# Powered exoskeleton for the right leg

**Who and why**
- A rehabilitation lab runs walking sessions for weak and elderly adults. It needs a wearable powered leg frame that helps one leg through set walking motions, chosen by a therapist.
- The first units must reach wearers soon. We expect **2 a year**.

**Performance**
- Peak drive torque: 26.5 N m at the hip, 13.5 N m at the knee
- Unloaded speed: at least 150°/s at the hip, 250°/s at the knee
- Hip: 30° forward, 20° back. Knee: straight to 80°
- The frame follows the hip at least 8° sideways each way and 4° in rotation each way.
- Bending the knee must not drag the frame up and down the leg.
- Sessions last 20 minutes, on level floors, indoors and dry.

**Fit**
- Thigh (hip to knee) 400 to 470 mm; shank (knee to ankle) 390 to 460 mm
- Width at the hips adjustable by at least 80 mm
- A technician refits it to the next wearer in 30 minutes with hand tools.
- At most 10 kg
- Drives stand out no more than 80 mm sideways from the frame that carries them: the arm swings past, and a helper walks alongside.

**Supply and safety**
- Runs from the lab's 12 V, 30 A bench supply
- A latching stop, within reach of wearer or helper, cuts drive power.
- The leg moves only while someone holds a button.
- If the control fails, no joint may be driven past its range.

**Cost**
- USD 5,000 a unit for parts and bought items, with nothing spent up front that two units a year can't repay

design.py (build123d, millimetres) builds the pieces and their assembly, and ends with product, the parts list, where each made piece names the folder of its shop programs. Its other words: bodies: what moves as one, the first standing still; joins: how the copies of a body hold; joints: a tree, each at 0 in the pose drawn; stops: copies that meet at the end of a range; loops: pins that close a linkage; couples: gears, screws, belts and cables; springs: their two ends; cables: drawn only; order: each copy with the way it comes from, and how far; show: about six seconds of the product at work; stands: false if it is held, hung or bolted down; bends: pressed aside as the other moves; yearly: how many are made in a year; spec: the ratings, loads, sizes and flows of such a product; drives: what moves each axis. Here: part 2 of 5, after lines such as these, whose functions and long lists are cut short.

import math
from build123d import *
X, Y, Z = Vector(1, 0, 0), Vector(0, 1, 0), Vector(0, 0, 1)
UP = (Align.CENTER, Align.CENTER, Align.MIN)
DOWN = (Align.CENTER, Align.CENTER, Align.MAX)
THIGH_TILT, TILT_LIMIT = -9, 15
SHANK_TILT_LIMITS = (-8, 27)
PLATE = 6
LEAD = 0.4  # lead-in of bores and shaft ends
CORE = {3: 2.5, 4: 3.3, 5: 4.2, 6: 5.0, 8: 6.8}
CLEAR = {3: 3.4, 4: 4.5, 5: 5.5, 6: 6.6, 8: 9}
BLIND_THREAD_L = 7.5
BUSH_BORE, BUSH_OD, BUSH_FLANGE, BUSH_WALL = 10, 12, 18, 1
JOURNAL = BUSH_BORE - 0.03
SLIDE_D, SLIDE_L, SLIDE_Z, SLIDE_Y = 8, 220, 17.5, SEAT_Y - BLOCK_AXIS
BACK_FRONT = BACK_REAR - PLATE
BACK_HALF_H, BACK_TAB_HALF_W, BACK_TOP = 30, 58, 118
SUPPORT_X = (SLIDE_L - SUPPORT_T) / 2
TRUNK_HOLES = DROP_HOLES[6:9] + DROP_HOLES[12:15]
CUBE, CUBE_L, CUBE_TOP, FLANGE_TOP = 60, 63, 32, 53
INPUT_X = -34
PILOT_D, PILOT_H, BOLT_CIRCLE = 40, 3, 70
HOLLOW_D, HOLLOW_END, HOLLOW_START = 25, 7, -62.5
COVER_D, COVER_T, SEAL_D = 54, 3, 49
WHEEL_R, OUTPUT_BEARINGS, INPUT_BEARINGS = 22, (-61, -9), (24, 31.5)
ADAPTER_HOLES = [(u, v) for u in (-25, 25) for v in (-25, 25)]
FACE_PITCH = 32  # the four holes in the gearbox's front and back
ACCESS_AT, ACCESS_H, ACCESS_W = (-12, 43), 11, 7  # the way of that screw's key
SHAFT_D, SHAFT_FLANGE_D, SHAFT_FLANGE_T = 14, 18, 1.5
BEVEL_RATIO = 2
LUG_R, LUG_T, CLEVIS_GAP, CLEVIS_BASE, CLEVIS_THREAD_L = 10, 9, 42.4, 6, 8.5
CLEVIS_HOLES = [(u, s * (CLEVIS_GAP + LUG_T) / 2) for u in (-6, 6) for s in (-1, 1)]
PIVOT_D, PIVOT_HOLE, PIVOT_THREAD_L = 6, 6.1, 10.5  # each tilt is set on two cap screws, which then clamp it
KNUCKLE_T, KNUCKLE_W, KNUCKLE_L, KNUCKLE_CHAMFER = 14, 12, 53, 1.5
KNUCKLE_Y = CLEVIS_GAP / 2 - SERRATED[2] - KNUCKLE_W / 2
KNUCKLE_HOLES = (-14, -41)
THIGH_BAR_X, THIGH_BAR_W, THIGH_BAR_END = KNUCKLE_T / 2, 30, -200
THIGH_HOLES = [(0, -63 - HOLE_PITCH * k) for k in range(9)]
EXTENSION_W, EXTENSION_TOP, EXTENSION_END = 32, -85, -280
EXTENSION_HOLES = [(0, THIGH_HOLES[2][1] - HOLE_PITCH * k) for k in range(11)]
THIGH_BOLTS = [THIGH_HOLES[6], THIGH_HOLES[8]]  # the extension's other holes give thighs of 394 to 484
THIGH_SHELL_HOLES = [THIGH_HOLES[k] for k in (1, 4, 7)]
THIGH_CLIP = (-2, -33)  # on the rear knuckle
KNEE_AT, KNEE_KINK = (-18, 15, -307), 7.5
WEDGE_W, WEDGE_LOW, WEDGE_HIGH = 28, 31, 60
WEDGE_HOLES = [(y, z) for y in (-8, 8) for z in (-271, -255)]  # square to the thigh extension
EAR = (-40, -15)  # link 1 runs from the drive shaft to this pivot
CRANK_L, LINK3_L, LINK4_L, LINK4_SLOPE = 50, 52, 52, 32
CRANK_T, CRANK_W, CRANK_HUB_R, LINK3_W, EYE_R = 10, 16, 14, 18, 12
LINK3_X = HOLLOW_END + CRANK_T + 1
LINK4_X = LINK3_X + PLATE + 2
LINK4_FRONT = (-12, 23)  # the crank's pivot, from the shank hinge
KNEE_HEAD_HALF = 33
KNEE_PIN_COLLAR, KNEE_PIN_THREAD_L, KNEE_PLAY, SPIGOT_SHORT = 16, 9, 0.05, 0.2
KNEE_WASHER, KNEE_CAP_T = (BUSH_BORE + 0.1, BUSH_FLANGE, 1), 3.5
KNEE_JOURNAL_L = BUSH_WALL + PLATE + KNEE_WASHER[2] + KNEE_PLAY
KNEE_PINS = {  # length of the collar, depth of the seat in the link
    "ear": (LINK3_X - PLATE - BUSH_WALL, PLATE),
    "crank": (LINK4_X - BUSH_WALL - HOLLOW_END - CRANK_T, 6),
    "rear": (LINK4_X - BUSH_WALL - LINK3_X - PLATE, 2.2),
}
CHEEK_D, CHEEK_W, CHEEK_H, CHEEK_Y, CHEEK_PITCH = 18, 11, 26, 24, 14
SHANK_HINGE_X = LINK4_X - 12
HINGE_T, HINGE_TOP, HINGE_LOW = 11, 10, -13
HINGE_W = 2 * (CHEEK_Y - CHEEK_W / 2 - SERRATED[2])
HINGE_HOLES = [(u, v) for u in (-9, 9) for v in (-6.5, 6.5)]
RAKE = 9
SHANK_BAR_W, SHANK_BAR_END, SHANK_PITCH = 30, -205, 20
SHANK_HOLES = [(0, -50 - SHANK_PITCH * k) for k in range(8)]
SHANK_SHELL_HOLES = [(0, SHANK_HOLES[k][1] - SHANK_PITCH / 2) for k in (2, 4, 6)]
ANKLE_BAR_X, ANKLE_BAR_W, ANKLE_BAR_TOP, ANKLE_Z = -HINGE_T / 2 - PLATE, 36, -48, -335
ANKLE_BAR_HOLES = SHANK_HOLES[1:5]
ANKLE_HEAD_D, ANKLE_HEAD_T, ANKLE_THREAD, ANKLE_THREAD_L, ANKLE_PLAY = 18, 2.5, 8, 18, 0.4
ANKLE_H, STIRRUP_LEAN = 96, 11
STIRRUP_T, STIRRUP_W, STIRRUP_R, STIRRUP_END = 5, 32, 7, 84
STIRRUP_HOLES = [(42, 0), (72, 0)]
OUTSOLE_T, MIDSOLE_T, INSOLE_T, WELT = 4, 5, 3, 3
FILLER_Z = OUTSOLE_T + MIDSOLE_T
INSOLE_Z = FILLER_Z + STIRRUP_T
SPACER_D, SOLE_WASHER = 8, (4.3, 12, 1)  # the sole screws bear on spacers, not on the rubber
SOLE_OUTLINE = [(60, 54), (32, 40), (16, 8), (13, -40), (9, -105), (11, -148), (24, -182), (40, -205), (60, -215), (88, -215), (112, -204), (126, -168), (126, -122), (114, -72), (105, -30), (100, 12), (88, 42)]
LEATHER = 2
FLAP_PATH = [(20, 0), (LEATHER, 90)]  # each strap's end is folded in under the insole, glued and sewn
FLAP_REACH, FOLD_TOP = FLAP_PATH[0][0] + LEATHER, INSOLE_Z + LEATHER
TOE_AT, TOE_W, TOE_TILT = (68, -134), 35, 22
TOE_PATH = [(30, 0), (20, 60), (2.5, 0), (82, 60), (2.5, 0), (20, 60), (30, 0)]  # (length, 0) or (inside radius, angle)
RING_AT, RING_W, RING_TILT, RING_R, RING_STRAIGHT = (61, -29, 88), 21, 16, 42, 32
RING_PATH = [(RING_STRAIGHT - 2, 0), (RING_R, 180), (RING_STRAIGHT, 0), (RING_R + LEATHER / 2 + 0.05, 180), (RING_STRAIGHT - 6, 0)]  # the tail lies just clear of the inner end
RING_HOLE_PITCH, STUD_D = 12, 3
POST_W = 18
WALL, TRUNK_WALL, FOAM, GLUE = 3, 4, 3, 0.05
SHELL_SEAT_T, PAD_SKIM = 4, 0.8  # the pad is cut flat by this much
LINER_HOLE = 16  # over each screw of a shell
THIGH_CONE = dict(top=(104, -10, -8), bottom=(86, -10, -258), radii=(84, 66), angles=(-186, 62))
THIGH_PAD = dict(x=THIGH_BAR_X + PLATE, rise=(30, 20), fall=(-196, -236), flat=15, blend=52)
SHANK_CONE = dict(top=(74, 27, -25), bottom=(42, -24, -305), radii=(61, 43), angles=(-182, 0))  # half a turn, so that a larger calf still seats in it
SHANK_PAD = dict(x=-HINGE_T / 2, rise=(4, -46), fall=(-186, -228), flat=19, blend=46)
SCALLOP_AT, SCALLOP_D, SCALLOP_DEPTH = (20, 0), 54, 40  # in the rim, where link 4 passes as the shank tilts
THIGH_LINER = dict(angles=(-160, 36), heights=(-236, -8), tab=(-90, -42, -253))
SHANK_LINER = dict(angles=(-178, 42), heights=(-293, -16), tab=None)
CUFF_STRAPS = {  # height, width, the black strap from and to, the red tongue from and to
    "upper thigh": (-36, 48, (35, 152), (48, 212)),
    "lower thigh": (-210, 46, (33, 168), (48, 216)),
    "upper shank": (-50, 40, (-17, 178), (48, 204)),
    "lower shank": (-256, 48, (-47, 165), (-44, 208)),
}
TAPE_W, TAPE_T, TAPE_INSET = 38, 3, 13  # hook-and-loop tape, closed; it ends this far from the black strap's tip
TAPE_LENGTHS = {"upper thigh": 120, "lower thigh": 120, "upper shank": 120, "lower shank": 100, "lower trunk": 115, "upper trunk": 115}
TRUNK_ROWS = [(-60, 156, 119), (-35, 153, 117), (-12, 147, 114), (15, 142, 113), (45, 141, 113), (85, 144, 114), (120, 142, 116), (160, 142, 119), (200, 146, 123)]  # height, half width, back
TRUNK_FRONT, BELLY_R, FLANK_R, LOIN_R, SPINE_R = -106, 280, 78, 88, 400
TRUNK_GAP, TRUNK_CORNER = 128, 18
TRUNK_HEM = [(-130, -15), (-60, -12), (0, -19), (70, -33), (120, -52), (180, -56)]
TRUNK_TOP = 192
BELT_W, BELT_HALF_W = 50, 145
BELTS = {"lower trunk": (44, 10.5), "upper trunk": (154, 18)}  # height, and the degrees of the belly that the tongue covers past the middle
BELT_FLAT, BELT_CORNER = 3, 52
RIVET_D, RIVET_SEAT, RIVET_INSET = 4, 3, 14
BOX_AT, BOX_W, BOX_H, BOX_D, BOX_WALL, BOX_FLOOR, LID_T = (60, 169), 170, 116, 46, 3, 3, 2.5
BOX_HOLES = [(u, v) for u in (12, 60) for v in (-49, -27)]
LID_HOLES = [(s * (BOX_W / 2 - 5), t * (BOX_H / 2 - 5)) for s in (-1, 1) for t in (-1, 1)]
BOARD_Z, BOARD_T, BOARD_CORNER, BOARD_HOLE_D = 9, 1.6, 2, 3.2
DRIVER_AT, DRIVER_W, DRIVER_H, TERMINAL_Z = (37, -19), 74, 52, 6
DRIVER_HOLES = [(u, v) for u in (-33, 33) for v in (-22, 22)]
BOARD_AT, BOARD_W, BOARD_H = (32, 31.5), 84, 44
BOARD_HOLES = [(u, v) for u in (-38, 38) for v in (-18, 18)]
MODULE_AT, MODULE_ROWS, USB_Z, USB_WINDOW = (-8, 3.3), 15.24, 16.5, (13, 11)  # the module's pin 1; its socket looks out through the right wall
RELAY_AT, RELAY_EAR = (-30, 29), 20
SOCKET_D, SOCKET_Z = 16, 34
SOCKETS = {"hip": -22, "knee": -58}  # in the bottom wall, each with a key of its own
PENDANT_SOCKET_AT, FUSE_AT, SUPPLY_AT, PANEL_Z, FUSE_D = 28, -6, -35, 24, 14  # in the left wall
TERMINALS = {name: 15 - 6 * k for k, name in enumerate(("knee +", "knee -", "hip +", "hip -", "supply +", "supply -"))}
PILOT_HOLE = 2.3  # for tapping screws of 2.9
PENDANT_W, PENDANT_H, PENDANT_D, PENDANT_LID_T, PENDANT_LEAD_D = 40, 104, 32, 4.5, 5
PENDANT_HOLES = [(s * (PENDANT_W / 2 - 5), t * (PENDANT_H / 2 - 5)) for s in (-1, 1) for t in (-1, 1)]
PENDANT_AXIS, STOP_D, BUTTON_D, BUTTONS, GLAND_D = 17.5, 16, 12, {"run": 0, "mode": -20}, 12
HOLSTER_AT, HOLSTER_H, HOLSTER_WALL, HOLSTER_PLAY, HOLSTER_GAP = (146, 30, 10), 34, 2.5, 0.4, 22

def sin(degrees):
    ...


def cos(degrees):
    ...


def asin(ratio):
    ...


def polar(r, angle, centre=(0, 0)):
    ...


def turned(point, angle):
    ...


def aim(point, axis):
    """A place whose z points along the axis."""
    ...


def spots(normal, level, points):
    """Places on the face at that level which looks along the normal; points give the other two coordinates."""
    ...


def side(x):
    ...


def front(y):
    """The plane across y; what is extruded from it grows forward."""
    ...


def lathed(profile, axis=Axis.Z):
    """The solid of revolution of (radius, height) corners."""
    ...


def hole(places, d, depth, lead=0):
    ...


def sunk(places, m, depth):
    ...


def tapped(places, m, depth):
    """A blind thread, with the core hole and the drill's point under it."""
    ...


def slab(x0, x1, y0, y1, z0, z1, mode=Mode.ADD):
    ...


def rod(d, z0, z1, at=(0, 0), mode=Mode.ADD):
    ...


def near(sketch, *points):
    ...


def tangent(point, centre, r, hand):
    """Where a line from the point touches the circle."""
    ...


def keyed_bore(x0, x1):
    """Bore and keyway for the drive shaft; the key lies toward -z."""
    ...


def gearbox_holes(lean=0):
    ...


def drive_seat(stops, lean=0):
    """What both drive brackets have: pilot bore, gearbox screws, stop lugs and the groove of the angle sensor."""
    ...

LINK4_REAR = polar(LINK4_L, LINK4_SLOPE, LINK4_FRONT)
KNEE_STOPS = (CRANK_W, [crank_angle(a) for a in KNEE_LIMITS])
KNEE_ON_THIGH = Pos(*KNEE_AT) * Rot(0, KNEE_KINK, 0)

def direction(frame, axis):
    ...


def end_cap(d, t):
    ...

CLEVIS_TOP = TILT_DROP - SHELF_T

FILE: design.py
def make_clevis():
    half = CLEVIS_GAP / 2 + LUG_T
    with BuildPart() as clevis:
        with BuildSketch(front(half)):
            Circle(LUG_R)
            Rectangle(2 * LUG_R, CLEVIS_TOP, align=(Align.CENTER, Align.MIN))
        extrude(amount=2 * half)
        slab(-LUG_R, LUG_R, -CLEVIS_GAP / 2, CLEVIS_GAP / 2, -LUG_R, CLEVIS_TOP - CLEVIS_BASE, Mode.SUBTRACT)
        for s in (-1, 1):
            hole(spots(Y * s, s * half, [(0, 0)]), PIVOT_HOLE, LUG_T, LEAD)
        tapped(spots(Z, CLEVIS_TOP, CLEVIS_HOLES), 4, CLEVIS_THREAD_L)
    return clevis.part


def make_thigh_knuckle():
    half = KNUCKLE_T / 2
    top = (CLEVIS_TOP - CLEVIS_BASE - half * sin(TILT_LIMIT)) / cos(TILT_LIMIT)  # its corners end the tilt
    with BuildPart() as knuckle:
        slab(-half, half, -KNUCKLE_W / 2, KNUCKLE_W / 2, -KNUCKLE_L, top)
        chamfer(knuckle.edges().filter_by(Axis.Z).group_by(Axis.X)[0], KNUCKLE_CHAMFER)
        hole(spots(Y, KNUCKLE_W / 2, [(0, 0)]), PIVOT_D, KNUCKLE_W)
        hole(spots(X, half, [(0, z) for z in KNUCKLE_HOLES]), 4, KNUCKLE_T)
        tapped(spots(Y, KNUCKLE_W / 2, [THIGH_CLIP]), 4, BLIND_THREAD_L)
    return knuckle.part


KNUCKLE_SCREWS = [(s * KNUCKLE_Y, z) for s in (-1, 1) for z in KNUCKLE_HOLES]


def make_thigh_bar():
    head, half = KNUCKLE_Y + KNUCKLE_W / 2, THIGH_BAR_W / 2
    edge = [(head, 0), (head, -KNUCKLE_L - 2), (half, -KNUCKLE_L - 27), (half, THIGH_BAR_END)]
    with BuildPart() as bar:
        with BuildSketch(side(THIGH_BAR_X)) as outline:
            Polygon(*edge[::-1], *[(-y, z) for y, z in edge], align=None)
            fillet(outline.vertices(), 3)
        extrude(amount=PLATE)
        sunk(spots(X, THIGH_BAR_X + PLATE, KNUCKLE_SCREWS), 4, PLATE)
        hole(spots(-X, THIGH_BAR_X, THIGH_HOLES), 5, PLATE)
    return bar.part


def make_thigh_extension():
    with BuildPart() as bar:
        with BuildSketch(side(THIGH_BAR_X - PLATE)):
            with Locations((0, EXTENSION_TOP)):
                RectangleRounded(EXTENSION_W, EXTENSION_TOP - EXTENSION_END, 3, align=(Align.CENTER, Align.MAX))
        extrude(amount=PLATE)
        hole(spots(-X, THIGH_BAR_X - PLATE, EXTENSION_HOLES), CLEAR[5], PLATE)
        sunk(spots(X, THIGH_BAR_X, WEDGE_HOLES), 5, PLATE)
    return bar.part


def wedge_top(z):
    """The face of the thigh extension, in the knee's frame."""
    return (THIGH_BAR_X - PLATE - KNEE_AT[0] - z * sin(KNEE_KINK)) / cos(KNEE_KINK)


WEDGE_SCREWS = [KNEE_ON_THIGH.inverse() * place for place in spots(X, THIGH_BAR_X - PLATE, WEDGE_HOLES)]  # on the wedge's slope, in the knee's frame


def make_knee_wedge():
    with BuildPart() as wedge:
        with BuildSketch(front(WEDGE_W / 2 - KNEE_AT[1])):
            Polygon((PLATE, WEDGE_LOW), (wedge_top(WEDGE_LOW), WEDGE_LOW), (wedge_top(WEDGE_HIGH), WEDGE_HIGH), (PLATE, WEDGE_HIGH), align=None)
        extrude(amount=WEDGE_W)
        hole(WEDGE_SCREWS, CLEAR[5], 3 * PLATE)
    return wedge.part


# ======== Knee

def knee_bracket_outline():
    half, tab, top = KNEE_HEAD_HALF, THIGH_BAR_W / 2, WEDGE_HIGH + 1
    tab_front, tab_rear = -KNEE_AT[1] - tab, -KNEE_AT[1] + tab
    throat, chin = (-half - 2, 4), (-half + 5, -half)
    with BuildSketch() as outline:
        with BuildLine():
            above, below = tangent(throat, EAR, EYE_R, 1), tangent(chin, EAR, EYE_R, -1)
            Polyline(below, chin, (half, -half), (half, half), (tab_rear, half), (tab_rear, top), (tab_front, top), (tab_front, half + 2), (-half, half - 6), throat, above)
            ThreePointArc(above, polar(EYE_R, 180, EAR), below)
        make_face()
        fillet(near(outline, (half, -half)), 12)
        fillet(near(outline, (half, half), (tab_rear, half), throat, chin, (tab_front, half + 2), (-half, half - 6)), 8)
        fillet(near(outline, (tab_rear, top), (tab_front, top)), 4)
    return outline.sketch


def make_knee_bracket():
    with BuildPart() as bracket:
        with BuildSketch(side(0)):
            add(knee_bracket_outline())
        extrude(amount=PLATE)
        drive_seat(KNEE_STOPS)
        hole(spots(X, PLATE, [EAR]), BUSH_OD, PLATE, 2 * LEAD)
        hole(WEDGE_SCREWS, 5, 4 * PLATE)
    return bracket.part


CRANK_RECESS_D = SHAFT_FLANGE_D + 1


def make_knee_crank():
    inner = HOLLOW_END + CRANK_T
    with BuildPart() as crank:
        with BuildSketch(side(HOLLOW_END)) as outline:
            Circle(CRANK_HUB_R)
            with Locations((0, -CRANK_L / 2)):
                SlotCenterToCenter(CRANK_L, CRANK_W, rotation=90)
            fillet(near(outline, *[(s * CRANK_W / 2, -CRANK_HUB_R) for s in (-1, 1)]), 6)
        extrude(amount=CRANK_T)
        hole(spots(X, inner, [(0, 0)]), CRANK_RECESS_D, SHAFT_FLANGE_T)
        keyed_bore(HOLLOW_END, inner - SHAFT_FLANGE_T)
        hole(spots(X, inner, [(0, -CRANK_L)]), BUSH_BORE, KNEE_PINS["crank"][1], LEAD)
        sunk(spots(-X, HOLLOW_END, [(0, -CRANK_L)]), 5, CRANK_T)
    return crank.part


def make_knee_link_3():
    with BuildPart() as link:
        with BuildSketch(side(LINK3_X)):
            with Locations((LINK3_L / 2, 0)):
                SlotCenterToCenter(LINK3_L, LINK3_W)
        extrude(amount=PLATE)
        hole(spots(-X, LINK3_X, [(0, 0)]), BUSH_BORE, PLATE, LEAD)
        hole(spots(-Y, -LINK3_W / 2, [(LINK3_X + PLATE / 2, 0)]), 3, LINK3_W / 2)
        hole(spots(X, LINK3_X + PLATE, [(LINK3_L, 0)]), BUSH_BORE, KNEE_PINS["rear"][1], LEAD)
        sunk(spots(-X, LINK3_X, [(LINK3_L, 0)]), 5, PLATE)
    return link.part


CHEEK_SCREWS = [(s * CHEEK_Y, t * CHEEK_PITCH / 2) for s in (-1, 1) for t in (-1, 1)]


def make_knee_link_4():
    outer, gap, low, crotch = CHEEK_Y + 6, 12, -CHEEK_H / 2, 3
    shoulder, back = (-outer, CHEEK_H / 2), (outer, CHEEK_H / 2 + 2)
    with BuildPart() as link:
        with BuildSketch(side(LINK4_X)) as outline:
            with BuildLine():
                a, b = tangent(shoulder, LINK4_FRONT, EYE_R, -1), tangent(back, LINK4_REAR, EYE_R, 1)
                c, d = (polar(EYE_R, 90 + LINK4_SLOPE, p) for p in (LINK4_FRONT, LINK4_REAR))
                Polyline(a, shoulder, (-outer, low), (-gap, low), (-gap, crotch), (gap, crotch), (gap, low), (outer, low), back, b)
                ThreePointArc(b, polar(EYE_R, 45, LINK4_REAR), d)
                Line(d, c)
                RadiusArc(c, a, -EYE_R)
            make_face()
            fillet(near(outline, (-gap, crotch), (gap, crotch), shoulder, back), 6)
            fillet(outline.vertices().group_by(Axis.Y)[0], 2)
        extrude(amount=PLATE)
        hole(spots(-X, LINK4_X, [LINK4_FRONT, LINK4_REAR]), BUSH_OD, PLATE, 2 * LEAD)
        sunk(spots(X, LINK4_X + PLATE, CHEEK_SCREWS), 4, PLATE)
    return link.part


def knee_pin_profile(collar, seat):
    """From the spigot that lies in its link, over the collar, to the end of the journal; z is 0 on the link's face."""
    r, low, end = JOURNAL / 2, SPIGOT_SHORT - seat, collar + KNEE_JOURNAL_L
    return [(r - LEAD, low), (r, low + LEAD), (r, 0), (KNEE_PIN_COLLAR / 2, 0), (KNEE_PIN_COLLAR / 2, collar), (r, collar), (r, end - LEAD), (r - LEAD, end)]


def knee_pin(collar, seat):
    profile = knee_pin_profile(collar, seat)
    low, end = profile[0][1], profile[-1][1]
    with BuildPart() as pin:
        add(lathed([(CORE[5] / 2, low), *profile, (CORE[5] / 2, end)]))
        hole(spots(-Z, low, [(0, 0)]) + spots(Z, end, [(0, 0)]), 5, KNEE_PIN_THREAD_L)
    return pin.part


def make_knee_pin_cap():
    return end_cap(KNEE_PIN_COLLAR, KNEE_CAP_T)


def make_ear_pin():
    return knee_pin(*KNEE_PINS["ear"])


def make_crank_pin():
    return knee_pin(*KNEE_PINS["crank"])


def make_rear_pin():
    return knee_pin(*KNEE_PINS["rear"])


def make_connector_block():
    with BuildPart() as block:
        with BuildSketch(front(CHEEK_W / 2)):
            with Locations((LINK4_X - CHEEK_D / 2, 0)):
                RectangleRounded(CHEEK_D, CHEEK_H, 1.5)
        extrude(amount=CHEEK_W)
        for s in (-1, 1):
            hole(spots(Y * s, s * CHEEK_W / 2, [(SHANK_HINGE_X, 0)]), PIVOT_HOLE, CHEEK_W, LEAD)
        hole(spots(X, LINK4_X, [(0, s * CHEEK_PITCH / 2) for s in (-1, 1)]), 4, CHEEK_D)
    return block.part


# ======== Shank and foot

def make_shank_hinge():
    half, room = HINGE_T / 2, LINK4_X - SHANK_HINGE_X
    out, inward = SHANK_TILT_LIMITS
    nose = (room + HINGE_TOP * sin(out)) / cos(out)  # nose and heel meet link 4 at the ends of the tilt
    heel = (room + HINGE_LOW * sin(inward)) / cos(inward)
    with BuildPart() as hinge:
        with BuildSketch(front(HINGE_W / 2)):
            Polygon((-half, HINGE_LOW), (heel, HINGE_LOW), (nose, HINGE_TOP), (-half, HINGE_TOP), align=None)
        extrude(amount=HINGE_W)
        for s in (-1, 1):
            tapped(spots(Y * s, s * HINGE_W / 2, [(0, 0)]), PIVOT_D, PIVOT_THREAD_L)
        tapped(spots(-X, -half, HINGE_HOLES), 3, BLIND_THREAD_L)
        tapped(spots(-X, -half, [(0, 0)]), 5, BLIND_THREAD_L)
    return hinge.part


def make_shank_bar():
    half, slope = SHANK_BAR_W / 2, sin(RAKE) / cos(RAKE)
    top = (HINGE_TOP + 1) / cos(RAKE)
    with BuildPart() as bar:
        with BuildSketch(side(ANKLE_BAR_X)) as outline:
            Polygon((-half, SHANK_BAR_END), (half, SHANK_BAR_END), (half, top - half * slope), (-half, top + half * slope), align=None)
            fillet(outline.vertices(), 2)
        extrude(amount=PLATE)
        sunk(spots(-X, ANKLE_BAR_X, [turned(p, -RAKE) for p in HINGE_HOLES]), 3, PLATE)
        hole(spots(-X, ANKLE_BAR_X, [(0, 0)]), CLEAR[5], PLATE)
        hole(spots(-X, ANKLE_BAR_X, SHANK_HOLES + SHANK_SHELL_HOLES), 5, PLATE)
    return bar.part


def make_ankle_bar():
    outer = ANKLE_BAR_X - PLATE
    with BuildPart() as bar:
        with BuildSketch(side(outer)) as outline:
            with Locations((0, ANKLE_Z)):
                Rectangle(ANKLE_BAR_W, ANKLE_BAR_TOP - ANKLE_Z, align=(Align.CENTER, Align.MIN))
                Circle(ANKLE_BAR_W / 2)
            fillet(outline.vertices().group_by(Axis.Y)[-1], 5)
        extrude(amount=PLATE)
        hole(spots(-X, outer, ANKLE_BAR_HOLES), CLEAR[5], PLATE)
        hole(spots(X, ANKLE_BAR_X, [(0, ANKLE_Z)]), BUSH_OD, PLATE, 2 * LEAD)
    return bar.part


ANKLE_SHOULDER = ANKLE_HEAD_T + STIRRUP_T + BUSH_WALL + PLATE + ANKLE_PLAY
ANKLE_RELIEF = (ANKLE_THREAD - 1.8, 2)  # diameter, width
ANKLE_PIN = [
    (ANKLE_HEAD_D / 2 - 1, 0), (ANKLE_HEAD_D / 2, 1), (ANKLE_HEAD_D / 2, ANKLE_HEAD_T), (BUSH_BORE / 2 + 0.015, ANKLE_HEAD_T), (BUSH_BORE / 2 + 0.015, ANKLE_HEAD_T + STIRRUP_T - 0.5),
    (JOURNAL / 2, ANKLE_HEAD_T + STIRRUP_T), (JOURNAL / 2, ANKLE_SHOULDER), (ANKLE_THREAD / 2, ANKLE_SHOULDER), (ANKLE_THREAD / 2, ANKLE_SHOULDER + ANKLE_THREAD_L - 1), (ANKLE_THREAD / 2 - 1, ANKLE_SHOULDER + ANKLE_THREAD_L),
]


def make_ankle_pin():
    with BuildPart() as pin:
        add(lathed([(0, 0), *ANKLE_PIN, (0, ANKLE_PIN[-1][1])]))
        rod(ANKLE_THREAD, ANKLE_SHOULDER, ANKLE_SHOULDER + ANKLE_RELIEF[1], mode=Mode.SUBTRACT)
        rod(ANKLE_RELIEF[0], ANKLE_SHOULDER, ANKLE_SHOULDER + ANKLE_RELIEF[1])
    return pin.part


def walk(path):
    """Points and headings along the inside of a strip that starts along +x and bends to the left."""
    point, angle, steps = (0, 0), 0, []
    for size, turn in path:
        centre = polar(size, angle + 90, point)
        end = polar(size, angle + turn - 90, centre) if turn else polar(size, angle, point)
        steps.append((point, angle, end, angle + turn, size if turn else 0))
        point, angle = end, angle + turn
    return steps


def strip_section(path, t):
    """The section of a bent strip of thickness t; its inside follows the path."""
    with BuildSketch() as section:
        with BuildLine():
            steps = walk(path)
            for start, a, end, b, r in steps:
                for out in (0, t):
                    p, q = polar(out, a - 90, start), polar(out, b - 90, end)
                    if r:
                        ThreePointArc(p, polar(r + out, (a + b) / 2 - 90, polar(r, a + 90, start)), q)
                    else:
                        Line(p, q)
            Line(steps[0][0], polar(t, -90))
            Line(steps[-1][2], polar(t, steps[-1][3] - 90, steps[-1][2]))
        make_face()
    return section.sketch


def flat_length(path, t, k=0.5):
    return sum(math.radians(turn) * (size + k * t) if turn else size for size, turn in path)


def along(path, t, s):
    """The place on the inside of a strip, s along its middle layer: x runs along it, z points outward."""
    for piece, (start, a, _, _, r) in zip(path, walk(path)):
        length = flat_length([piece], t)
        if s <= length + 1e-9:
            b = a + piece[1] * s / length
            point = polar(r, b - 90, polar(r, a + 90, start)) if r else polar(s, a, start)
            return Plane(origin=(*point, 0), x_dir=(*polar(1, b), 0), z_dir=(*polar(1, b - 90), 0)).location
        s -= length


STIRRUP_BEND = 90 - STIRRUP_LEAN
STIRRUP_DROP = (ANKLE_H + (BUSH_WALL + STIRRUP_T) * sin(STIRRUP_LEAN) - INSOLE_Z - STIRRUP_R * (1 - cos(STIRRUP_BEND))) / cos(STIRRUP_LEAN)
STIRRUP_HEEL = (BUSH_WALL + STIRRUP_T) * cos(STIRRUP_LEAN) + STIRRUP_DROP * sin(STIRRUP_LEAN) + STIRRUP_R * sin(STIRRUP_BEND)
STIRRUP_PATH = [(STIRRUP_DROP, 0), (STIRRUP_R, STIRRUP_BEND), (STIRRUP_END - STIRRUP_HEEL, 0)]
SOLE_ON_FOOT = Rot(0, STIRRUP_LEAN, 0) * Pos(0, 0, -ANKLE_H)


def make_stirrup():
    with BuildPart() as stirrup:
        with BuildSketch(Plane(origin=(BUSH_WALL + STIRRUP_T, 0, 0), x_dir=-Z, z_dir=-Y)):
            add(strip_section(STIRRUP_PATH, STIRRUP_T))
        extrude(amount=STIRRUP_W / 2, both=True)
        with BuildSketch(side(BUSH_WALL)):
            Circle(STIRRUP_W / 2)
        extrude(amount=STIRRUP_T)
        hole(spots(X, BUSH_WALL + STIRRUP_T, [(0, 0)]), BUSH_BORE, STIRRUP_T, LEAD)
        hole([SOLE_ON_FOOT * p for p in spots(-Z, FILLER_Z, STIRRUP_HOLES)], 4, STIRRUP_T)
    return stirrup.part


TOE_SPAN = walk(TOE_PATH)[-1][2][1]
TOE_LEG = 17  # from the midsole's level to the start of the first bend
TOE_PLACE = Pos(*TOE_AT, FILLER_Z) * Rot(TOE_TILT, 0, 0) * Plane(origin=(TOE_SPAN / 2, 0, TOE_LEG - TOE_PATH[0][0]), x_dir=Z, z_dir=-Y).location
TOE_FOLD_Y, TOE_FLAP_W = TOE_AT[1] - (FOLD_TOP - FILLER_Z) * sin(TOE_TILT) / cos(TOE_TILT), TOE_W / cos(TOE_TILT)
STRAP_ENDS = {  # inner face, middle and width of each, and the side on which it stands
    "toe": [(TOE_AT[0] + s * TOE_SPAN / 2, TOE_FOLD_Y, TOE_FLAP_W, s) for s in (-1, 1)],
    "heel": [(RING_AT[0] + s * (RING_R - LEATHER), RING_AT[1], POST_W, s) for s in (-1, 1)],
}
FLAPS = {name: [Plane(origin=(x - s * FLAP_REACH, y, INSOLE_Z), x_dir=X * s, z_dir=-Y * s).location for x, y, _, s in ends] for name, ends in STRAP_ENDS.items()}


def sole_layer(z, t, holes=0, stirrup_to=0, straps_to=0, inset=0):
    """One layer of the sole; the upper ones are notched for the stirrup and the straps."""
    with BuildPart() as layer:
        with BuildSketch(Plane.XY.offset(z)):
            with BuildLine():
                Spline(*SOLE_OUTLINE, periodic=True)
            make_face()
            if inset:
                offset(amount=-inset)
            if holes:
                with Locations(*STIRRUP_HOLES):
                    Circle(holes / 2, mode=Mode.SUBTRACT)
            if stirrup_to:
                Rectangle(2 * stirrup_to, STIRRUP_W + 0.6, mode=Mode.SUBTRACT)
            for x, y, width, s in sum(STRAP_ENDS.values(), []) if straps_to else []:
                with Locations((x - s * straps_to, y)):
                    Rectangle(2 * FLAP_REACH, width + 1, align=(Align.MIN if s > 0 else Align.MAX, Align.CENTER), mode=Mode.SUBTRACT)
        extrude(amount=t, dir=Z)
    return layer.part


def make_outsole():
    return sole_layer(0, OUTSOLE_T, holes=SOLE_WASHER[1] + 1)


def make_midsole():
    return sole_layer(OUTSOLE_T, MIDSOLE_T, holes=SPACER_D + 0.2)


def make_sole_filler():
    return sole_layer(FILLER_Z, STIRRUP_T - LEATHER, stirrup_to=STIRRUP_END + 0.3)


def make_lasting_filler():
    return sole_layer(INSOLE_Z - LEATHER, LEATHER, stirrup_to=STIRRUP_END + 0.3, straps_to=FLAP_REACH + 0.5)


def make_insole():
    return sole_layer(INSOLE_Z, INSOLE_T, stirrup_to=STIRRUP_HEEL, straps_to=LEATHER, inset=WELT)


def make_toe_strap():
    with BuildPart() as strap:
        extrude(strip_section(TOE_PATH, LEATHER), amount=TOE_W / 2, both=True)
        split(bisect_by=Plane(TOE_PLACE.inverse() * Pos(0, 0, FOLD_TOP)))
        for place in FLAPS["toe"]:
            extrude(TOE_PLACE.inverse() * place * strip_section(FLAP_PATH, LEATHER), amount=TOE_FLAP_W / 2, both=True)
    return strap.part


RING_PLACE = Pos(*RING_AT) * Rot(-RING_TILT, 0, 0) * Plane(origin=(-RING_R, RING_STRAIGHT / 2 - RING_PATH[0][0], 0), x_dir=Y, z_dir=-Z).location
RING_STUD = 3  # 1 less than the stud's distance from the strap's inner end
RING_HOLES = [RING_STUD + 1] + [flat_length(RING_PATH[:-1], LEATHER) + RING_STUD + 3 - RING_HOLE_PITCH * k for k in range(-1, 4)]


def make_ankle_strap():
    with BuildPart() as strap:
        extrude(strip_section(RING_PATH, LEATHER), amount=RING_W / 2, both=True)
        hole([along(RING_PATH, LEATHER, s) * Pos(0, 0, LEATHER) for s in RING_HOLES[:1]], STUD_D, LEATHER)
        hole([along(RING_PATH, LEATHER, s) * Pos(0, 0, LEATHER + 0.04) for s in RING_HOLES[1:]], STUD_D, LEATHER + 0.08)
    return strap.part


HEEL_PATH, HEEL_CORNER = FLAP_PATH + [(RING_AT[2] + RING_W / 3 - FOLD_TOP, 0)], 6


def make_heel_post():
    with BuildPart() as post:
        extrude(strip_section(HEEL_PATH, LEATHER), amount=POST_W / 2, both=True)
        fillet(post.edges().filter_by(Axis.X).group_by(Axis.Y)[-1], HEEL_CORNER)
    return post.part


# ======== Shells, liners and straps

def cone_frame(cone):
    axis = (Vector(cone["top"]) - Vector(cone["bottom"])).normalized()
    return Plane(origin=cone["top"], x_dir=X - axis * axis.X, z_dir=axis).location


def cone_length(cone):
    return math.dist(cone["top"], cone["bottom"])


def cone_radius(cone, h):
    top, bottom = cone["radii"]
    return top + (top - bottom) * h / cone_length(cone)


def ease(value, zero, one):
    t = min(max((value - zero) / (one - zero), 0), 1)
    return t * t * (3 - 2 * t)


def cuff_section(cone, pad, h):
    """The wall at one height: an open ring, raised to a flat pad where the bar lies."""
    frame, (start, end) = cone_frame(cone), cone["angles"]
    out = -direction(frame, X)
    height = ease(h, *pad["rise"]) * ease(h, *pad["fall"][::-1])
    faces = []
    for inset in (0, WALL):
        points = []
        for k in range(73):
            angle = start + (end - start) * k / 72
            point = (frame * Pos(*polar(cone_radius(cone, h) - inset, angle - 90), h)).position
            share = height * ease(abs(point.Y), pad["blend"] - inset / 2, pad["flat"] - inset / 2) * ease(abs(angle + 90), 80, 55)
            points.append(point + out * share * (point.X - pad["x"] - inset + (0 if inset else PAD_SKIM)) / -out.X)
        faces.append(Edge.make_spline(points, parameters=list(range(73))))
    outer, inner = faces
    return Wire([outer, Edge.make_line(outer @ 1, inner @ 1), inner, Edge.make_line(inner @ 0, outer @ 0)])


LAP = LEATHER + TAPE_T  # a tongue lies this much outside its strap


def strap_layout(name, red):
    """Frame, path, width and rivet position of a cuff strap; the red tongue lies over the black strap."""
    cone = THIGH_CONE if "thigh" in name else SHANK_CONE
    h, width, *spans = CUFF_STRAPS[name]
    start, end = spans[red]
    r = math.ceil(2 * cone_radius(cone, h + width / 2) + 0.4) / 2 + red * LAP
    path = [(r, end - start)]
    frame = cone_frame(cone) * Pos(0, 0, h) * Rot(0, 0, start) * Pos(0, -r, 0)
    return frame, path, width, flat_length(path, LEATHER) - RIVET_INSET if red else RIVET_INSET


def belt_layout(name, red):
    """The same for a trunk strap: round one flank and across the belly."""
    z, lap = BELTS[name]
    sweep = asin((BELT_HALF_W - FLANK_R - BELT_FLAT) / (BELLY_R - FLANK_R))
    belly, flank = BELLY_R + red * LAP, FLANK_R + red * LAP
    if red:
        path = [(belly, lap + sweep), (BELT_FLAT, 0), (flank, BELT_CORNER - sweep)]
        before = flat_length([(belly, lap)], LEATHER)
    else:
        path = [(flank, BELT_CORNER - sweep), (BELT_FLAT, 0), (belly, 2 * sweep)]
        before = flat_length(path[:2] + [(belly, sweep)], LEATHER)
    apex = Plane(origin=(0, TRUNK_FRONT - 0.3 - red * LAP, z), x_dir=X, z_dir=-Y).location
    frame = apex * along(path, LEATHER, before).inverse()
    return frame, path, BELT_W, flat_length(path, LEATHER) - RIVET_INSET if red else RIVET_INSET


def tape_layout(name):
    """Frame and path of the hook-and-loop tape on the free end of a black strap."""
    frame, path, _, _ = (belt_layout if name in BELTS else strap_layout)(name, 0)
    r = path[-1][0] + LEATHER
    turn = math.degrees(TAPE_LENGTHS[name] / (r + TAPE_T / 2))
    start = flat_length(path, LEATHER) - TAPE_INSET - flat_length([(r - LEATHER, turn)], LEATHER)
    return frame * along(path, LEATHER, start) * Pos(0, 0, LEATHER) * Rot(-90, 0, 0), [(r, turn)]


def tape(name):
    with BuildPart() as pair:
        extrude(strip_section(tape_layout(name)[1], TAPE_T), amount=TAPE_W / 2, both=True)
    return pair.part


STRAP_TRIM = 0.5  # a round end begins this far in from the path's end, and is this much wider than the strap


def strap(layout):
    """A strap with round ends and one rivet hole."""
    _, path, width, rivet = layout
    with BuildPart() as band:
        extrude(strip_section(path, LEATHER), amount=width / 2, both=True)
        for tip, inward in ((0, 1), (flat_length(path, LEATHER), -1)):
            add(end_cutter(path, tip, inward, width / 2 + STRAP_TRIM), mode=Mode.SUBTRACT)
        hole([along(path, LEATHER, rivet) * Pos(0, 0, LEATHER + 1)], RIVET_D, LEATHER + 2)
    return band.part


def end_cutter(path, tip, inward, r):
    """What a round end takes off a bent strap, cut square to its face."""
    middle = along(path, LEATHER, tip + inward * r / 2)
    wires = []
    for level in (-4, LEATHER + 1):
        points = []
        for angle in range(-90, 91, 10):
            place = middle.inverse() * along(path, LEATHER, tip + inward * (STRAP_TRIM + r - r * cos(angle)))
            normal = direction(place, Z)
            points.append(place.position + normal * (level - place.position.Z) / normal.Z + Y * r * sin(angle))
        beyond = [(-inward * r, s * (r + 2), level) for s in (1, -1)]
        arc = Edge.make_spline(points, parameters=list(range(len(points))))
        wires.append(Wire([arc, *Wire.make_polygon([points[-1], *beyond, points[0]], close=False).edges()]))
    return Solid.make_loft(wires, ruled=True).moved(middle)


def rivet_place(layout):
    """On the outside of the strap, over its rivet."""
    frame, path, _, rivet = layout
    return frame * along(path, LEATHER, rivet) * Pos(0, 0, LEATHER)


def rivet_bosses(rivets):
    """A boss under each strap's rivet, and a recess inside for the rivet's head. rivets: (place, grip)."""
    for place, grip in rivets:
        with Locations(place * Pos(0, 0, -LEATHER)):
            Cylinder(7, grip - LEATHER, align=DOWN)
        hole([place * Pos(0, 0, -grip)], 9, 6)
        hole([place], RIVET_D, grip)

SHORT_GRIP, LONG_GRIP = LEATHER + RIVET_SEAT, LAP + LEATHER + RIVET_SEAT


def closure(layout, *key):
    return [(rivet_place(layout(*key, 0)), SHORT_GRIP), (rivet_place(layout(*key, 1)), LONG_GRIP)]


TRUNK_RIVETS = [r for name in BELTS for r in closure(belt_layout, name)]
THIGH_RIVETS = closure(strap_layout, "upper thigh") + closure(strap_layout, "lower thigh")
SHANK_RIVETS = closure(strap_layout, "upper shank") + closure(strap_layout, "lower shank")


def cuff(cone, pad, screws, bolts, rivets, top, hem):
    """top, hem: the heights of the rims on the axis and their rise toward the front, in degrees."""
    frame, length = cone_frame(cone), cone_length(cone)
    heights = [20 - (length + 45) * k / 56 for k in range(57)]
    with BuildPart() as shell:
        add(Solid.make_loft([cuff_section(cone, pad, h) for h in heights]))
        split(bisect_by=Plane(frame * Pos(0, 0, top[0]) * Rot(-top[1], 0, 0)), keep=Keep.BOTTOM)
        split(bisect_by=Plane(frame * Pos(0, 0, hem[0]) * Rot(-hem[1], 0, 0)), keep=Keep.TOP)
        with Locations(*spots(X, pad["x"] - 1, screws)):
            Cylinder(10, SHELL_SEAT_T + 1, align=UP)
        slab(pad["x"] - 10, pad["x"], -100, 100, -length - 100, 50, Mode.SUBTRACT)
        hole(spots(X, pad["x"] + SHELL_SEAT_T, screws), CLEAR[5], SHELL_SEAT_T)
        hole(spots(-X, pad["x"], bolts), 6, 0.8)  # room for the tips of the bars' bolts
        rivet_bosses(rivets)
    return shell.part


def make_thigh_shell():
    return cuff(THIGH_CONE, THIGH_PAD, THIGH_SHELL_HOLES, THIGH_BOLTS, THIGH_RIVETS, top=(-1, 0), hem=(-246, 5))


def make_shank_shell():
    with BuildPart() as shell:
        add(cuff(SHANK_CONE, SHANK_PAD, SHANK_SHELL_HOLES, SHANK_HOLES[1:], SHANK_RIVETS, top=(-6, -4), hem=(-295, 0)))
        hole(spots(-X, SHANK_PAD["x"], [SCALLOP_AT]), SCALLOP_D, SCALLOP_DEPTH)
    return shell.part


def liner_radius(cone, h):
    return cone_radius(cone, h) - WALL - GLUE


def liner_holes(cone, pad, screws):
    """Places just outside the liner, in line with the shell's screws."""
    holes, inside = [], cone_frame(cone).inverse()
    for y, z in screws:
        line = [inside * aim((pad["x"] + k, y, z), -X) for k in range(50)]
        holes.append(next(p for p in line if math.hypot(p.position.X, p.position.Y) < liner_radius(cone, p.position.Z) + 2))
    return holes


THIGH_LINER["holes"], SHANK_LINER["holes"] = liner_holes(THIGH_CONE, THIGH_PAD, THIGH_SHELL_HOLES), liner_holes(SHANK_CONE, SHANK_PAD, SHANK_SHELL_HOLES)


def foam_liner(cone, liner):
    """A band of the cone's inside, with a tab that hangs below it."""
    (start, end), (low, high) = liner["angles"], liner["heights"]
    left, right, bottom = liner["tab"] or (start, end, low)
    with BuildPart() as foam:
        with BuildSketch(Plane(origin=(0, 0, 0), x_dir=(*polar(1, start - 90), 0), z_dir=(*polar(1, start - 180), 0))):
            a, b = liner_radius(cone, bottom), liner_radius(cone, high)
            Polygon((a - FOAM, bottom), (a, bottom), (b, high), (b - FOAM, high), align=None)
        revolve(axis=Axis.Z, revolution_arc=end - start)
        if liner["tab"]:
            with BuildSketch(Plane.XY.offset(low)):
                Circle(2 * b)
                Polygon((0, 0), polar(3 * b, left - 90), polar(3 * b, right - 90), align=None, mode=Mode.SUBTRACT)
            extrude(amount=2 * (bottom - low), mode=Mode.SUBTRACT)
        hole(liner["holes"], LINER_HOLE, 4 * FOAM)
    return foam.part


def make_thigh_liner():
    return foam_liner(THIGH_CONE, THIGH_LINER)


def make_shank_liner():
    return foam_liner(SHANK_CONE, SHANK_LINER)


def make_trunk_strap():
    return strap(belt_layout("lower trunk", 0))


def make_lower_trunk_tongue():
    return strap(belt_layout("lower trunk", 1))


def make_upper_trunk_tongue():
    return strap(belt_layout("upper trunk", 1))


def make_upper_thigh_strap():
    return strap(strap_layout("upper thigh", 0))


def make_upper_thigh_tongue():
    return strap(strap_layout("upper thigh", 1))


def make_lower_thigh_strap():
    return strap(strap_layout("lower thigh", 0))


def make_lower_thigh_tongue():
    return strap(strap_layout("lower thigh", 1))


def make_upper_shank_strap():
    return strap(strap_layout("upper shank", 0))


def make_upper_shank_tongue():
    return strap(strap_layout("upper shank", 1))


def make_lower_shank_strap():
    return strap(strap_layout("lower shank", 0))


def make_lower_shank_tongue():
    return strap(strap_layout("lower shank", 1))


def trunk_section(z, half_w, back, inset):
    """Belly, flanks, loins and spine as arcs, laid into one smooth curve."""
    belly, spine = (0, TRUNK_FRONT + BELLY_R), (0, back - SPINE_R)
    a, b = asin((half_w - FLANK_R) / (BELLY_R - FLANK_R)), asin((half_w - LOIN_R) / (SPINE_R - LOIN_R))
    flank, loin = polar(BELLY_R - FLANK_R, a - 90, belly), polar(SPINE_R - LOIN_R, 90 - b, spine)
    half = [polar(BELLY_R - inset, a * k / 3 - 90, belly) for k in range(3)]
    half += [polar(FLANK_R - inset, (a - 90) * (1 - k / 5), flank) for k in range(6)]
    half += [(half_w - inset, (flank[1] + loin[1]) / 2)]
    half += [polar(LOIN_R - inset, (90 - b) * k / 6, loin) for k in range(7)]
    half += [polar(SPINE_R - inset, 90 - b * k / 2, spine) for k in (1, 0)]
    ring = half + [(-x, y) for x, y in half[-2:0:-1]]
    return Wire([Edge.make_spline([Vector(x, y, z) for x, y in ring], periodic=True)])


def trunk_boss(inset):
    """The raised seat of the back plate."""
    wires = []
    for y, grow, edge in ((40, 12, 0), (BACK_FRONT - inset, 0, 0)):
        wide, tab, high, top = (v + grow - inset for v in (SUPPORT_X - 7, BACK_TAB_HALF_W - 4, BACK_HALF_H - 1, BACK_TOP - 6))
        corners = [(wide, -high), (wide, high), (tab, high), (tab, top)]
        outline = Wire.make_polygon([(x, y, z) for x, z in corners + [(-x, z) for x, z in corners[::-1]]])
        face = Face(outline)
        wires.append(face.fillet_2d(12 - inset / 2, face.vertices()).outer_wire())
    return Solid.make_loft(wires, ruled=True)


def make_trunk_shell():
    with BuildPart() as shell:
        add(Solid.make_loft([trunk_section(*row, 0) for row in TRUNK_ROWS]))
        add(trunk_boss(0))
        x, y, z = HOLSTER_AT
        depth, half = PENDANT_D + PENDANT_LID_T + HOLSTER_PLAY, PENDANT_W / 2 + HOLSTER_PLAY
        with BuildSketch(Plane.XY.offset(z - HOLSTER_WALL)):
            with Locations((x + depth + HOLSTER_WALL, y)):
                RectangleRounded(depth + 20, 2 * (half + HOLSTER_WALL), 4, align=(Align.MAX, Align.CENTER))
        extrude(amount=HOLSTER_H)
        slab(x - HOLSTER_PLAY, x + depth, y - half, y + half, z, z + HOLSTER_H, Mode.SUBTRACT)
        slab(x + HOLSTER_WALL, x + 2 * depth, y - HOLSTER_GAP / 2, y + HOLSTER_GAP / 2, z - HOLSTER_WALL, z + HOLSTER_H, Mode.SUBTRACT)  # the way of the gland and the lead
        split(bisect_by=Plane.XY.offset(TRUNK_TOP), keep=Keep.BOTTOM)
        with BuildSketch(side(0)):
            with BuildLine():
                hem = Spline(*TRUNK_HEM)
                Polyline(hem @ 1, (TRUNK_HEM[-1][0], -100), (TRUNK_HEM[0][0], -100), hem @ 0)
            make_face()
        extrude(amount=SLIDE_L, both=True, mode=Mode.SUBTRACT)
        add(Solid.make_loft([trunk_section(*row, TRUNK_WALL) for row in TRUNK_ROWS]), mode=Mode.SUBTRACT)
        add(trunk_boss(TRUNK_WALL), mode=Mode.SUBTRACT)
        with BuildSketch(front(0)):  # the opening at the front, with rounded corners
            low, high = TRUNK_HEM[0][1] + 1, TRUNK_TOP - 0.5
            with Locations((0, (low + high) / 2)):
                Rectangle(TRUNK_GAP + 2 * TRUNK_CORNER - 6, high - low + 40)
                with Locations((-TRUNK_GAP / 2 - 50, 0), (TRUNK_GAP / 2 + 50, 0)):
                    RectangleRounded(100, high - low + 2, TRUNK_CORNER, mode=Mode.SUBTRACT)
        extrude(amount=SLIDE_L, mode=Mode.SUBTRACT)
        hole(spots(Y, BACK_FRONT, TRUNK_HOLES), CLEAR[5], TRUNK_WALL)
        rivet_bosses(TRUNK_RIVETS)
    return shell.part


# ======== Control box

def shifted(points, at):
    return [(u + at[0], v + at[1]) for u, v in points]


RELAY_HOLE = (RELAY_AT[0], RELAY_AT[1] + RELAY_EAR)
BOX_BOSSES = shifted(DRIVER_HOLES, DRIVER_AT) + shifted(BOARD_HOLES, BOARD_AT) + [RELAY_HOLE]
SOCKET_PLACES = {name: Plane(origin=(u, -BOX_H / 2, SOCKET_Z), x_dir=X, z_dir=-Y).location for name, u in SOCKETS.items()}
PENDANT_SOCKET, FUSE_PLACE, SUPPLY_PLACE = (Plane(origin=(-BOX_W / 2, v, PANEL_Z), x_dir=Y, z_dir=-X).location for v in (PENDANT_SOCKET_AT, FUSE_AT, SUPPLY_AT))
STOP_PLACE, GLAND_PLACE = (Plane(origin=(0, s * PENDANT_H / 2, PENDANT_AXIS), x_dir=X, z_dir=Y * s).location for s in (1, -1))
BUTTON_PLACES = [Plane(origin=(0, v, 0), x_dir=X, z_dir=-Z).location for v in BUTTONS.values()]


def case(width, height, depth, lid_holes):
    """An open box with a post for a lid screw in each corner."""
    with BuildPart() as box:
        with BuildSketch():
            RectangleRounded(width, height, 5)
        extrude(amount=depth)
        with BuildSketch(Plane.XY.offset(BOX_FLOOR)):
            RectangleRounded(width - 2 * BOX_WALL, height - 2 * BOX_WALL, 2)
            with Locations(*lid_holes):
                RectangleRounded(8, 8, 3, mode=Mode.SUBTRACT)
        extrude(amount=depth, mode=Mode.SUBTRACT)
        hole(spots(Z, depth, lid_holes), PILOT_HOLE, 9)
    return box.part


def make_control_box():
    with BuildPart() as box:
        add(case(BOX_W, BOX_H, BOX_D, LID_HOLES))
        for at in BOX_BOSSES:
            rod(7, BOX_FLOOR, BOARD_Z, at)
        hole(spots(Z, BOARD_Z, BOX_BOSSES), PILOT_HOLE, BOARD_Z)
        hole(spots(Z, BOX_FLOOR, BOX_HOLES), CLEAR[4], BOX_FLOOR)
        hole([*SOCKET_PLACES.values(), SUPPLY_PLACE, PENDANT_SOCKET], SOCKET_D + 0.4, BOX_WALL)
        hole([FUSE_PLACE], FUSE_D + 0.4, BOX_WALL)
        with BuildSketch(side(BOX_W / 2 - BOX_WALL)):
            with Locations((BOARD_AT[1] + MODULE_AT[1] + MODULE_ROWS / 2, USB_Z)):
                RectangleRounded(*USB_WINDOW, 2)
        extrude(amount=BOX_WALL, mode=Mode.SUBTRACT)
    return box.part


def make_pendant_case():
    with BuildPart() as box:
        add(case(PENDANT_W, PENDANT_H, PENDANT_D, PENDANT_HOLES))
        hole([STOP_PLACE], STOP_D + 0.4, BOX_WALL)
        hole([GLAND_PLACE], GLAND_D + 0.4, BOX_WALL)
        hole(BUTTON_PLACES, BUTTON_D + 0.4, BOX_FLOOR)
    return box.part


PENDANT_SCREW_SEAT = 2


def make_pendant_lid():
    with BuildPart() as lid:
        with BuildSketch():
            RectangleRounded(PENDANT_W, PENDANT_H, 5)
        extrude(amount=PENDANT_LID_T)
        chamfer(lid.edges().group_by(Axis.Z)[-1], 0.6)
        for s in (-1, 1):  # ribs that locate it between the walls
            slab(s * (PENDANT_W / 2 - BOX_WALL - 0.3), s * (PENDANT_W / 2 - BOX_WALL - 2.3), 9.3 - PENDANT_H / 2, PENDANT_H / 2 - 9.3, -2, 0)
        hole(spots(Z, PENDANT_LID_T, PENDANT_HOLES), 6.2, PENDANT_LID_T - PENDANT_SCREW_SEAT)
        hole(spots(Z, PENDANT_LID_T, PENDANT_HOLES), 3.4, PENDANT_LID_T)
    return lid.part


def make_control_box_lid():
    with BuildPart() as lid:
        with BuildSketch():
            RectangleRounded(BOX_W, BOX_H, 5)
        extrude(amount=LID_T)
        chamfer(lid.edges().group_by(Axis.Z)[-1], 1)
        for s in (-1, 1):  # ribs that locate it between the walls
            slab(s * (BOX_W / 2 - BOX_WALL - 0.3), s * (BOX_W / 2 - 2 * BOX_WALL - 0.3), -40, 40, -2, 0)
        slab(-70, 70, BOX_H / 2 - BOX_WALL - 0.3, BOX_H / 2 - 2 * BOX_WALL - 0.3, -2, 0)
        with BuildSketch():
            with Locations((DRIVER_AT[0] + 8, 0)):
                with GridLocations(7, 46, 8, 2):
                    SlotOverall(36, 3, rotation=90)
        extrude(amount=LID_T, mode=Mode.SUBTRACT)
        hole(spots(Z, LID_T, LID_HOLES), 3.4, LID_T)
    return lid.part


def bare_board(width, height, holes):
    with BuildPart() as board:
        with BuildSketch():
            RectangleRounded(width, height, BOARD_CORNER)
            with Locations(*holes):
                Circle(BOARD_HOLE_D / 2, mode=Mode.SUBTRACT)
        extrude(amount=BOARD_T)
    return board.part


def make_controller_board():
    return bare_board(BOARD_W, BOARD_H, BOARD_HOLES)


def make_motor_controller():
    edge = -DRIVER_W / 2
    with BuildPart() as driver:
        add(bare_board(DRIVER_W, DRIVER_H, DRIVER_HOLES))
        slab(edge, edge + 10, -18, 18, BOARD_T, 13)
        hole(spots(Z, 13, [(edge + 5, v) for v in TERMINALS.values()]), 4, 2)
        slab(-18, 26, -18, 18, BOARD_T, 5)
        for k in range(8):  # cooling fins
            slab(-18 + 6 * k, -16 + 6 * k, -18, 18, 5, 14)
        slab(-8, 0, 21, 25, BOARD_T, 10)  # serial header
    return driver.part


RELAY_BLADES = {"30": (-9, 17), "87": (9, 17), "85": (-4, 24), "86": (4, 24)}  # across, height
RELAY_TIPS = -23


def make_relay():
    with BuildPart() as relay:
        slab(-14, 14, -12.5, 12.5, 0, 28)
        fillet(relay.edges().filter_by(Axis.Y), 2)
        slab(-6, 6, 12.5, RELAY_EAR + 5, 0, BOARD_T)
        hole(spots(Z, BOARD_T, [(0, RELAY_EAR)]), 3.4, BOARD_T)
        for u, w in RELAY_BLADES.values():  # DIN 46244 blades
            slab(u - 3.15, u + 3.15, RELAY_TIPS, -12.5, w - 0.4, w + 0.4)
    return relay.part


def panel_nut(d, flats):
    with BuildPart() as nut:
        with BuildSketch(Plane.XY.offset(-BOX_WALL)):
            RegularPolygon(flats / 2, 6, major_radius=False)
            Circle(d / 2, mode=Mode.SUBTRACT)
        extrude(amount=-3)
    return nut.part


SOCKET_BACK, PLUG_L, FUSE_BACK, STOP_BACK, STOP_NUT_AT = 14, 46, 32, 34, 2


def make_panel_socket():
    r = SOCKET_D / 2
    with BuildPart() as socket:
        add(lathed([(0, -SOCKET_BACK), (6, -SOCKET_BACK), (6, -10), (r, -10), (r, 0), (10.5, 0), (10.5, 2), (r, 2), (r, 10), (6, 10), (6, 2), (0, 2)]))
    return socket.part


def make_cable_plug():
    r = SOCKET_D / 2
    with BuildPart() as plug:
        add(lathed([(0, 2), (5.9, 2), (5.9, 10.5), (r, 10.5), (r, 3), (9.5, 3), (9.5, 15), (8.5, 15), (8.5, 34), (5, 38), (4.5, PLUG_L), (0, PLUG_L)]))
    return plug.part


def make_fuse_holder():
    r = FUSE_D / 2
    with BuildPart() as holder:
        add(lathed([(0, -FUSE_BACK), (6, -FUSE_BACK), (6, -10), (r, -10), (r, 0), (9, 0), (9, 2), (r, 2), (r, 11), (0, 11)]))
        slab(-5, 5, -0.6, 0.6, 9.5, 11, Mode.SUBTRACT)
    return holder.part


FUSE_TAP = (FUSE_BACK - BOX_W / 2, FUSE_AT, PANEL_Z + 3.5)
LOGIC_FUSE_D, LOGIC_FUSE_L = 3.2, 10


def make_logic_fuse():
    with BuildPart() as fuse:
        rod(LOGIC_FUSE_D, 0, LOGIC_FUSE_L)
    return fuse.part


MOTOR_FUSE_AT, MOTOR_FUSE = (-3.5, SOCKET_BACK - BOX_H / 2, SOCKET_Z), (3, 18, 11)  # x from its socket's middle


def make_motor_fuse():
    t, length, width = MOTOR_FUSE
    with BuildPart() as fuse:
        slab(-t / 2, t / 2, 0, length, -width / 2, width / 2)
        fillet(fuse.edges().filter_by(Axis.Y), 1)
    return fuse.part


BUTTON_BACK, BUTTON_TABS = 23, (-2.5, 2.5)


def make_push_button():
    r = BUTTON_D / 2
    with BuildPart() as body:
        add(lathed([(0, -18), (r - 1, -18), (r - 1, -12), (r, -12), (r, 0), (7, 0), (7, 0.7), (6.2, 1.5), (4.5, 1.5), (4.25, 1.8), (0, 1.8)]))
        for u in BUTTON_TABS:
            slab(u - 0.25, u + 0.25, -1.1, 1.1, -BUTTON_BACK, -18)
    return body.part


GLAND_BACK, GLAND_H = 8, 22


def make_gland():
    with BuildPart() as gland:
        add(lathed([(0, -GLAND_BACK), (GLAND_D / 2, -GLAND_BACK), (GLAND_D / 2, 5.5), (8.35, 5.5), (8.35, 16), (6, GLAND_H), (0, GLAND_H)]))
        with BuildSketch():
            RegularPolygon(7.5, 6, major_radius=False)
        extrude(amount=3.5)
        rod(PENDANT_LEAD_D, -GLAND_BACK, GLAND_H, mode=Mode.SUBTRACT)
    return gland.part


def make_stop_body():
    with BuildPart() as body:
        rod(20, 0, 5)
        fillet(body.edges().group_by(Axis.Z)[-1], 1.2)
        rod(STOP_D, -9.5, 0)
        rod(13.4, 0, 5, mode=Mode.SUBTRACT)
    return body.part


def make_stop_head():
    with BuildPart() as head:
        rod(30, 13, 27)
        fillet(head.edges().group_by(Axis.Z)[-1], 7)
        fillet(head.edges().group_by(Axis.Z)[0], 1.5)
        rod(13.2, 4.2, 13)
    return head.part


def make_stop_nut():
    with BuildPart() as nut:
        with BuildSketch(Plane.XY.offset(-STOP_NUT_AT)):
            Circle(10)
            with PolarLocations(10, 12):
                Circle(1, mode=Mode.SUBTRACT)
            Circle(STOP_D / 2, mode=Mode.SUBTRACT)
        extrude(amount=-4)
    return nut.part


STOP_TABS = [(u, v) for u in (-4.4, 4.4) for v in (-6.7, 6.7)]


def make_stop_contacts():
    with BuildPart() as contacts:
        slab(-10, 10, -10, 10, -15.5, -9.5)
        fillet(contacts.edges().filter_by(Axis.Z), 2)
        for s in (-1, 1):
            slab(s * 0.15, s * 8.65, -8.9, 8.9, -28, -15.5)
        for u, v in STOP_TABS:
            slab(u - 1.4, u + 1.4, v - 0.25, v + 0.25, -STOP_BACK, -28)
    return contacts.part


# ======== The bought right-angle gearbox

FACE_HOLES = [(INPUT_X + s * FACE_PITCH / 2, t * FACE_PITCH / 2) for s in (-1, 1) for t in (-1, 1)]
FILLER_AT, FILLER_D = (INPUT_X + FACE_PITCH / 2, 0), 10
PINION_R = WHEEL_R / BEVEL_RATIO
BALL_BEARINGS = {"6805": (HOLLOW_D, 28.8, 37, 7), "6902": (15, 19.2, 28, 7)}  # bore, inner ring, outside, width


def make_gearbox_housing():
    half, (outer, inner) = CUBE / 2, OUTPUT_BEARINGS
    with BuildPart() as housing:
        slab(-CUBE_L, 0, -half, half, -half, CUBE_TOP)
        chamfer(housing.edges().filter_by(Axis.X).group_by(Axis.Z)[0] + housing.edges().filter_by(Axis.Z), 1.2)
        add(lathed([(0, 0), (PILOT_D / 2 - 0.02, 0), (PILOT_D / 2 - 0.02, PILOT_H - LEAD), (PILOT_D / 2 - LEAD, PILOT_H), (0, PILOT_H)], Axis.X))
        room = [(18.5, -CUBE_L), (18.5, outer + 7), (17, outer + 7), (17, outer + 9), (24, outer + 9), (24, inner - 2), (17, inner - 2), (17, inner), (18.5, inner), (18.5, inner + 7), (12.8, inner + 7), (12.8, PILOT_H)]
        add(lathed([(0, -CUBE_L), *room, (0, PILOT_H)], Axis.X), mode=Mode.SUBTRACT)
        rod(28, INPUT_BEARINGS[0], CUBE_TOP, (INPUT_X, 0), Mode.SUBTRACT)
        rod(26, 0, CUBE_TOP, (INPUT_X, 0), Mode.SUBTRACT)
        hole(spots(X, 0, gearbox_holes()) + spots(-X, -CUBE_L, gearbox_holes()), 5, 10)
        for s in (-1, 1):
            hole(spots(Y * s, s * half, FACE_HOLES), 4, 8)
            hole(spots(Y * s, s * half, [(INPUT_X, 0)]), 9, 0.5)
        hole(spots(-Y, -half, [FILLER_AT]), FILLER_D, 4)
        hole(spots(-Y, -half, [(x, CUBE_TOP - 3) for x in (3.5 - CUBE_L, -3.5)]), 2.5, 2)  # the flange's locking screws
    return housing.part


def make_gearbox_flange():
    half, at = CUBE / 2, (INPUT_X, 0)
    with BuildPart() as flange:
        slab(-CUBE_L, INPUT_X + half, -half, half, CUBE_TOP, FLANGE_TOP)
        chamfer(flange.edges().filter_by(Axis.Z), 1.2)
        rod(28, CUBE_TOP, INPUT_BEARINGS[1] + 7, at, Mode.SUBTRACT)
        rod(26, CUBE_TOP, FLANGE_TOP, at, Mode.SUBTRACT)
        rod(PILOT_D, INPUT_BEARINGS[1] + 8, FLANGE_TOP, at, Mode.SUBTRACT)
        with BuildSketch(side(-CUBE_L)):
            with Locations(ACCESS_AT):
                SlotOverall(ACCESS_H, ACCESS_W, rotation=90)
        extrude(amount=half, mode=Mode.SUBTRACT)
        hole(spots(Z, FLANGE_TOP, shifted(ADAPTER_HOLES, at)), 4, 10)
    return flange.part


def ring(bore, outside, width):
    with BuildPart() as part:
        rod(outside, 0, width)
        rod(bore, 0, width, mode=Mode.SUBTRACT)
    return part.part


def make_gearbox_cover():
    return ring(SEAL_D, COVER_D, COVER_T)


def make_gearbox_seal():
    bore, r = HOLLOW_D / 2 + 0.1, SEAL_D / 2
    return lathed([(bore, 0), (r, 0), (r, COVER_T), (r - 4, COVER_T), (r - 5, COVER_T - 0.8), (bore + 3, COVER_T - 0.8), (bore + 2, COVER_T), (bore, COVER_T)])


def make_gearbox_filler_plug():
    with BuildPart() as plug:
        rod(FILLER_D, -4, 0.2)
        key_socket(5, 0.2, 3)
    return plug.part


def make_gearbox_wheel():
    """The hollow output shaft with its bevel wheel."""
    r, (outer, inner), mesh = HOLLOW_D / 2, OUTPUT_BEARINGS, INPUT_X + 0.2
    cone = [(14, mesh + 14 / BEVEL_RATIO), (WHEEL_R, mesh + PINION_R), (WHEEL_R - 1.5, mesh + PINION_R + 3), (14, mesh + PINION_R + 6)]
    with BuildPart() as wheel:
        add(lathed([(0, HOLLOW_START), (r, HOLLOW_START), (r, outer + 7), (14, outer + 7), *cone, (14, inner), (r, inner), (r, HOLLOW_END), (0, HOLLOW_END)], Axis.X))
        keyed_bore(HOLLOW_START, HOLLOW_END)
    return wheel.part
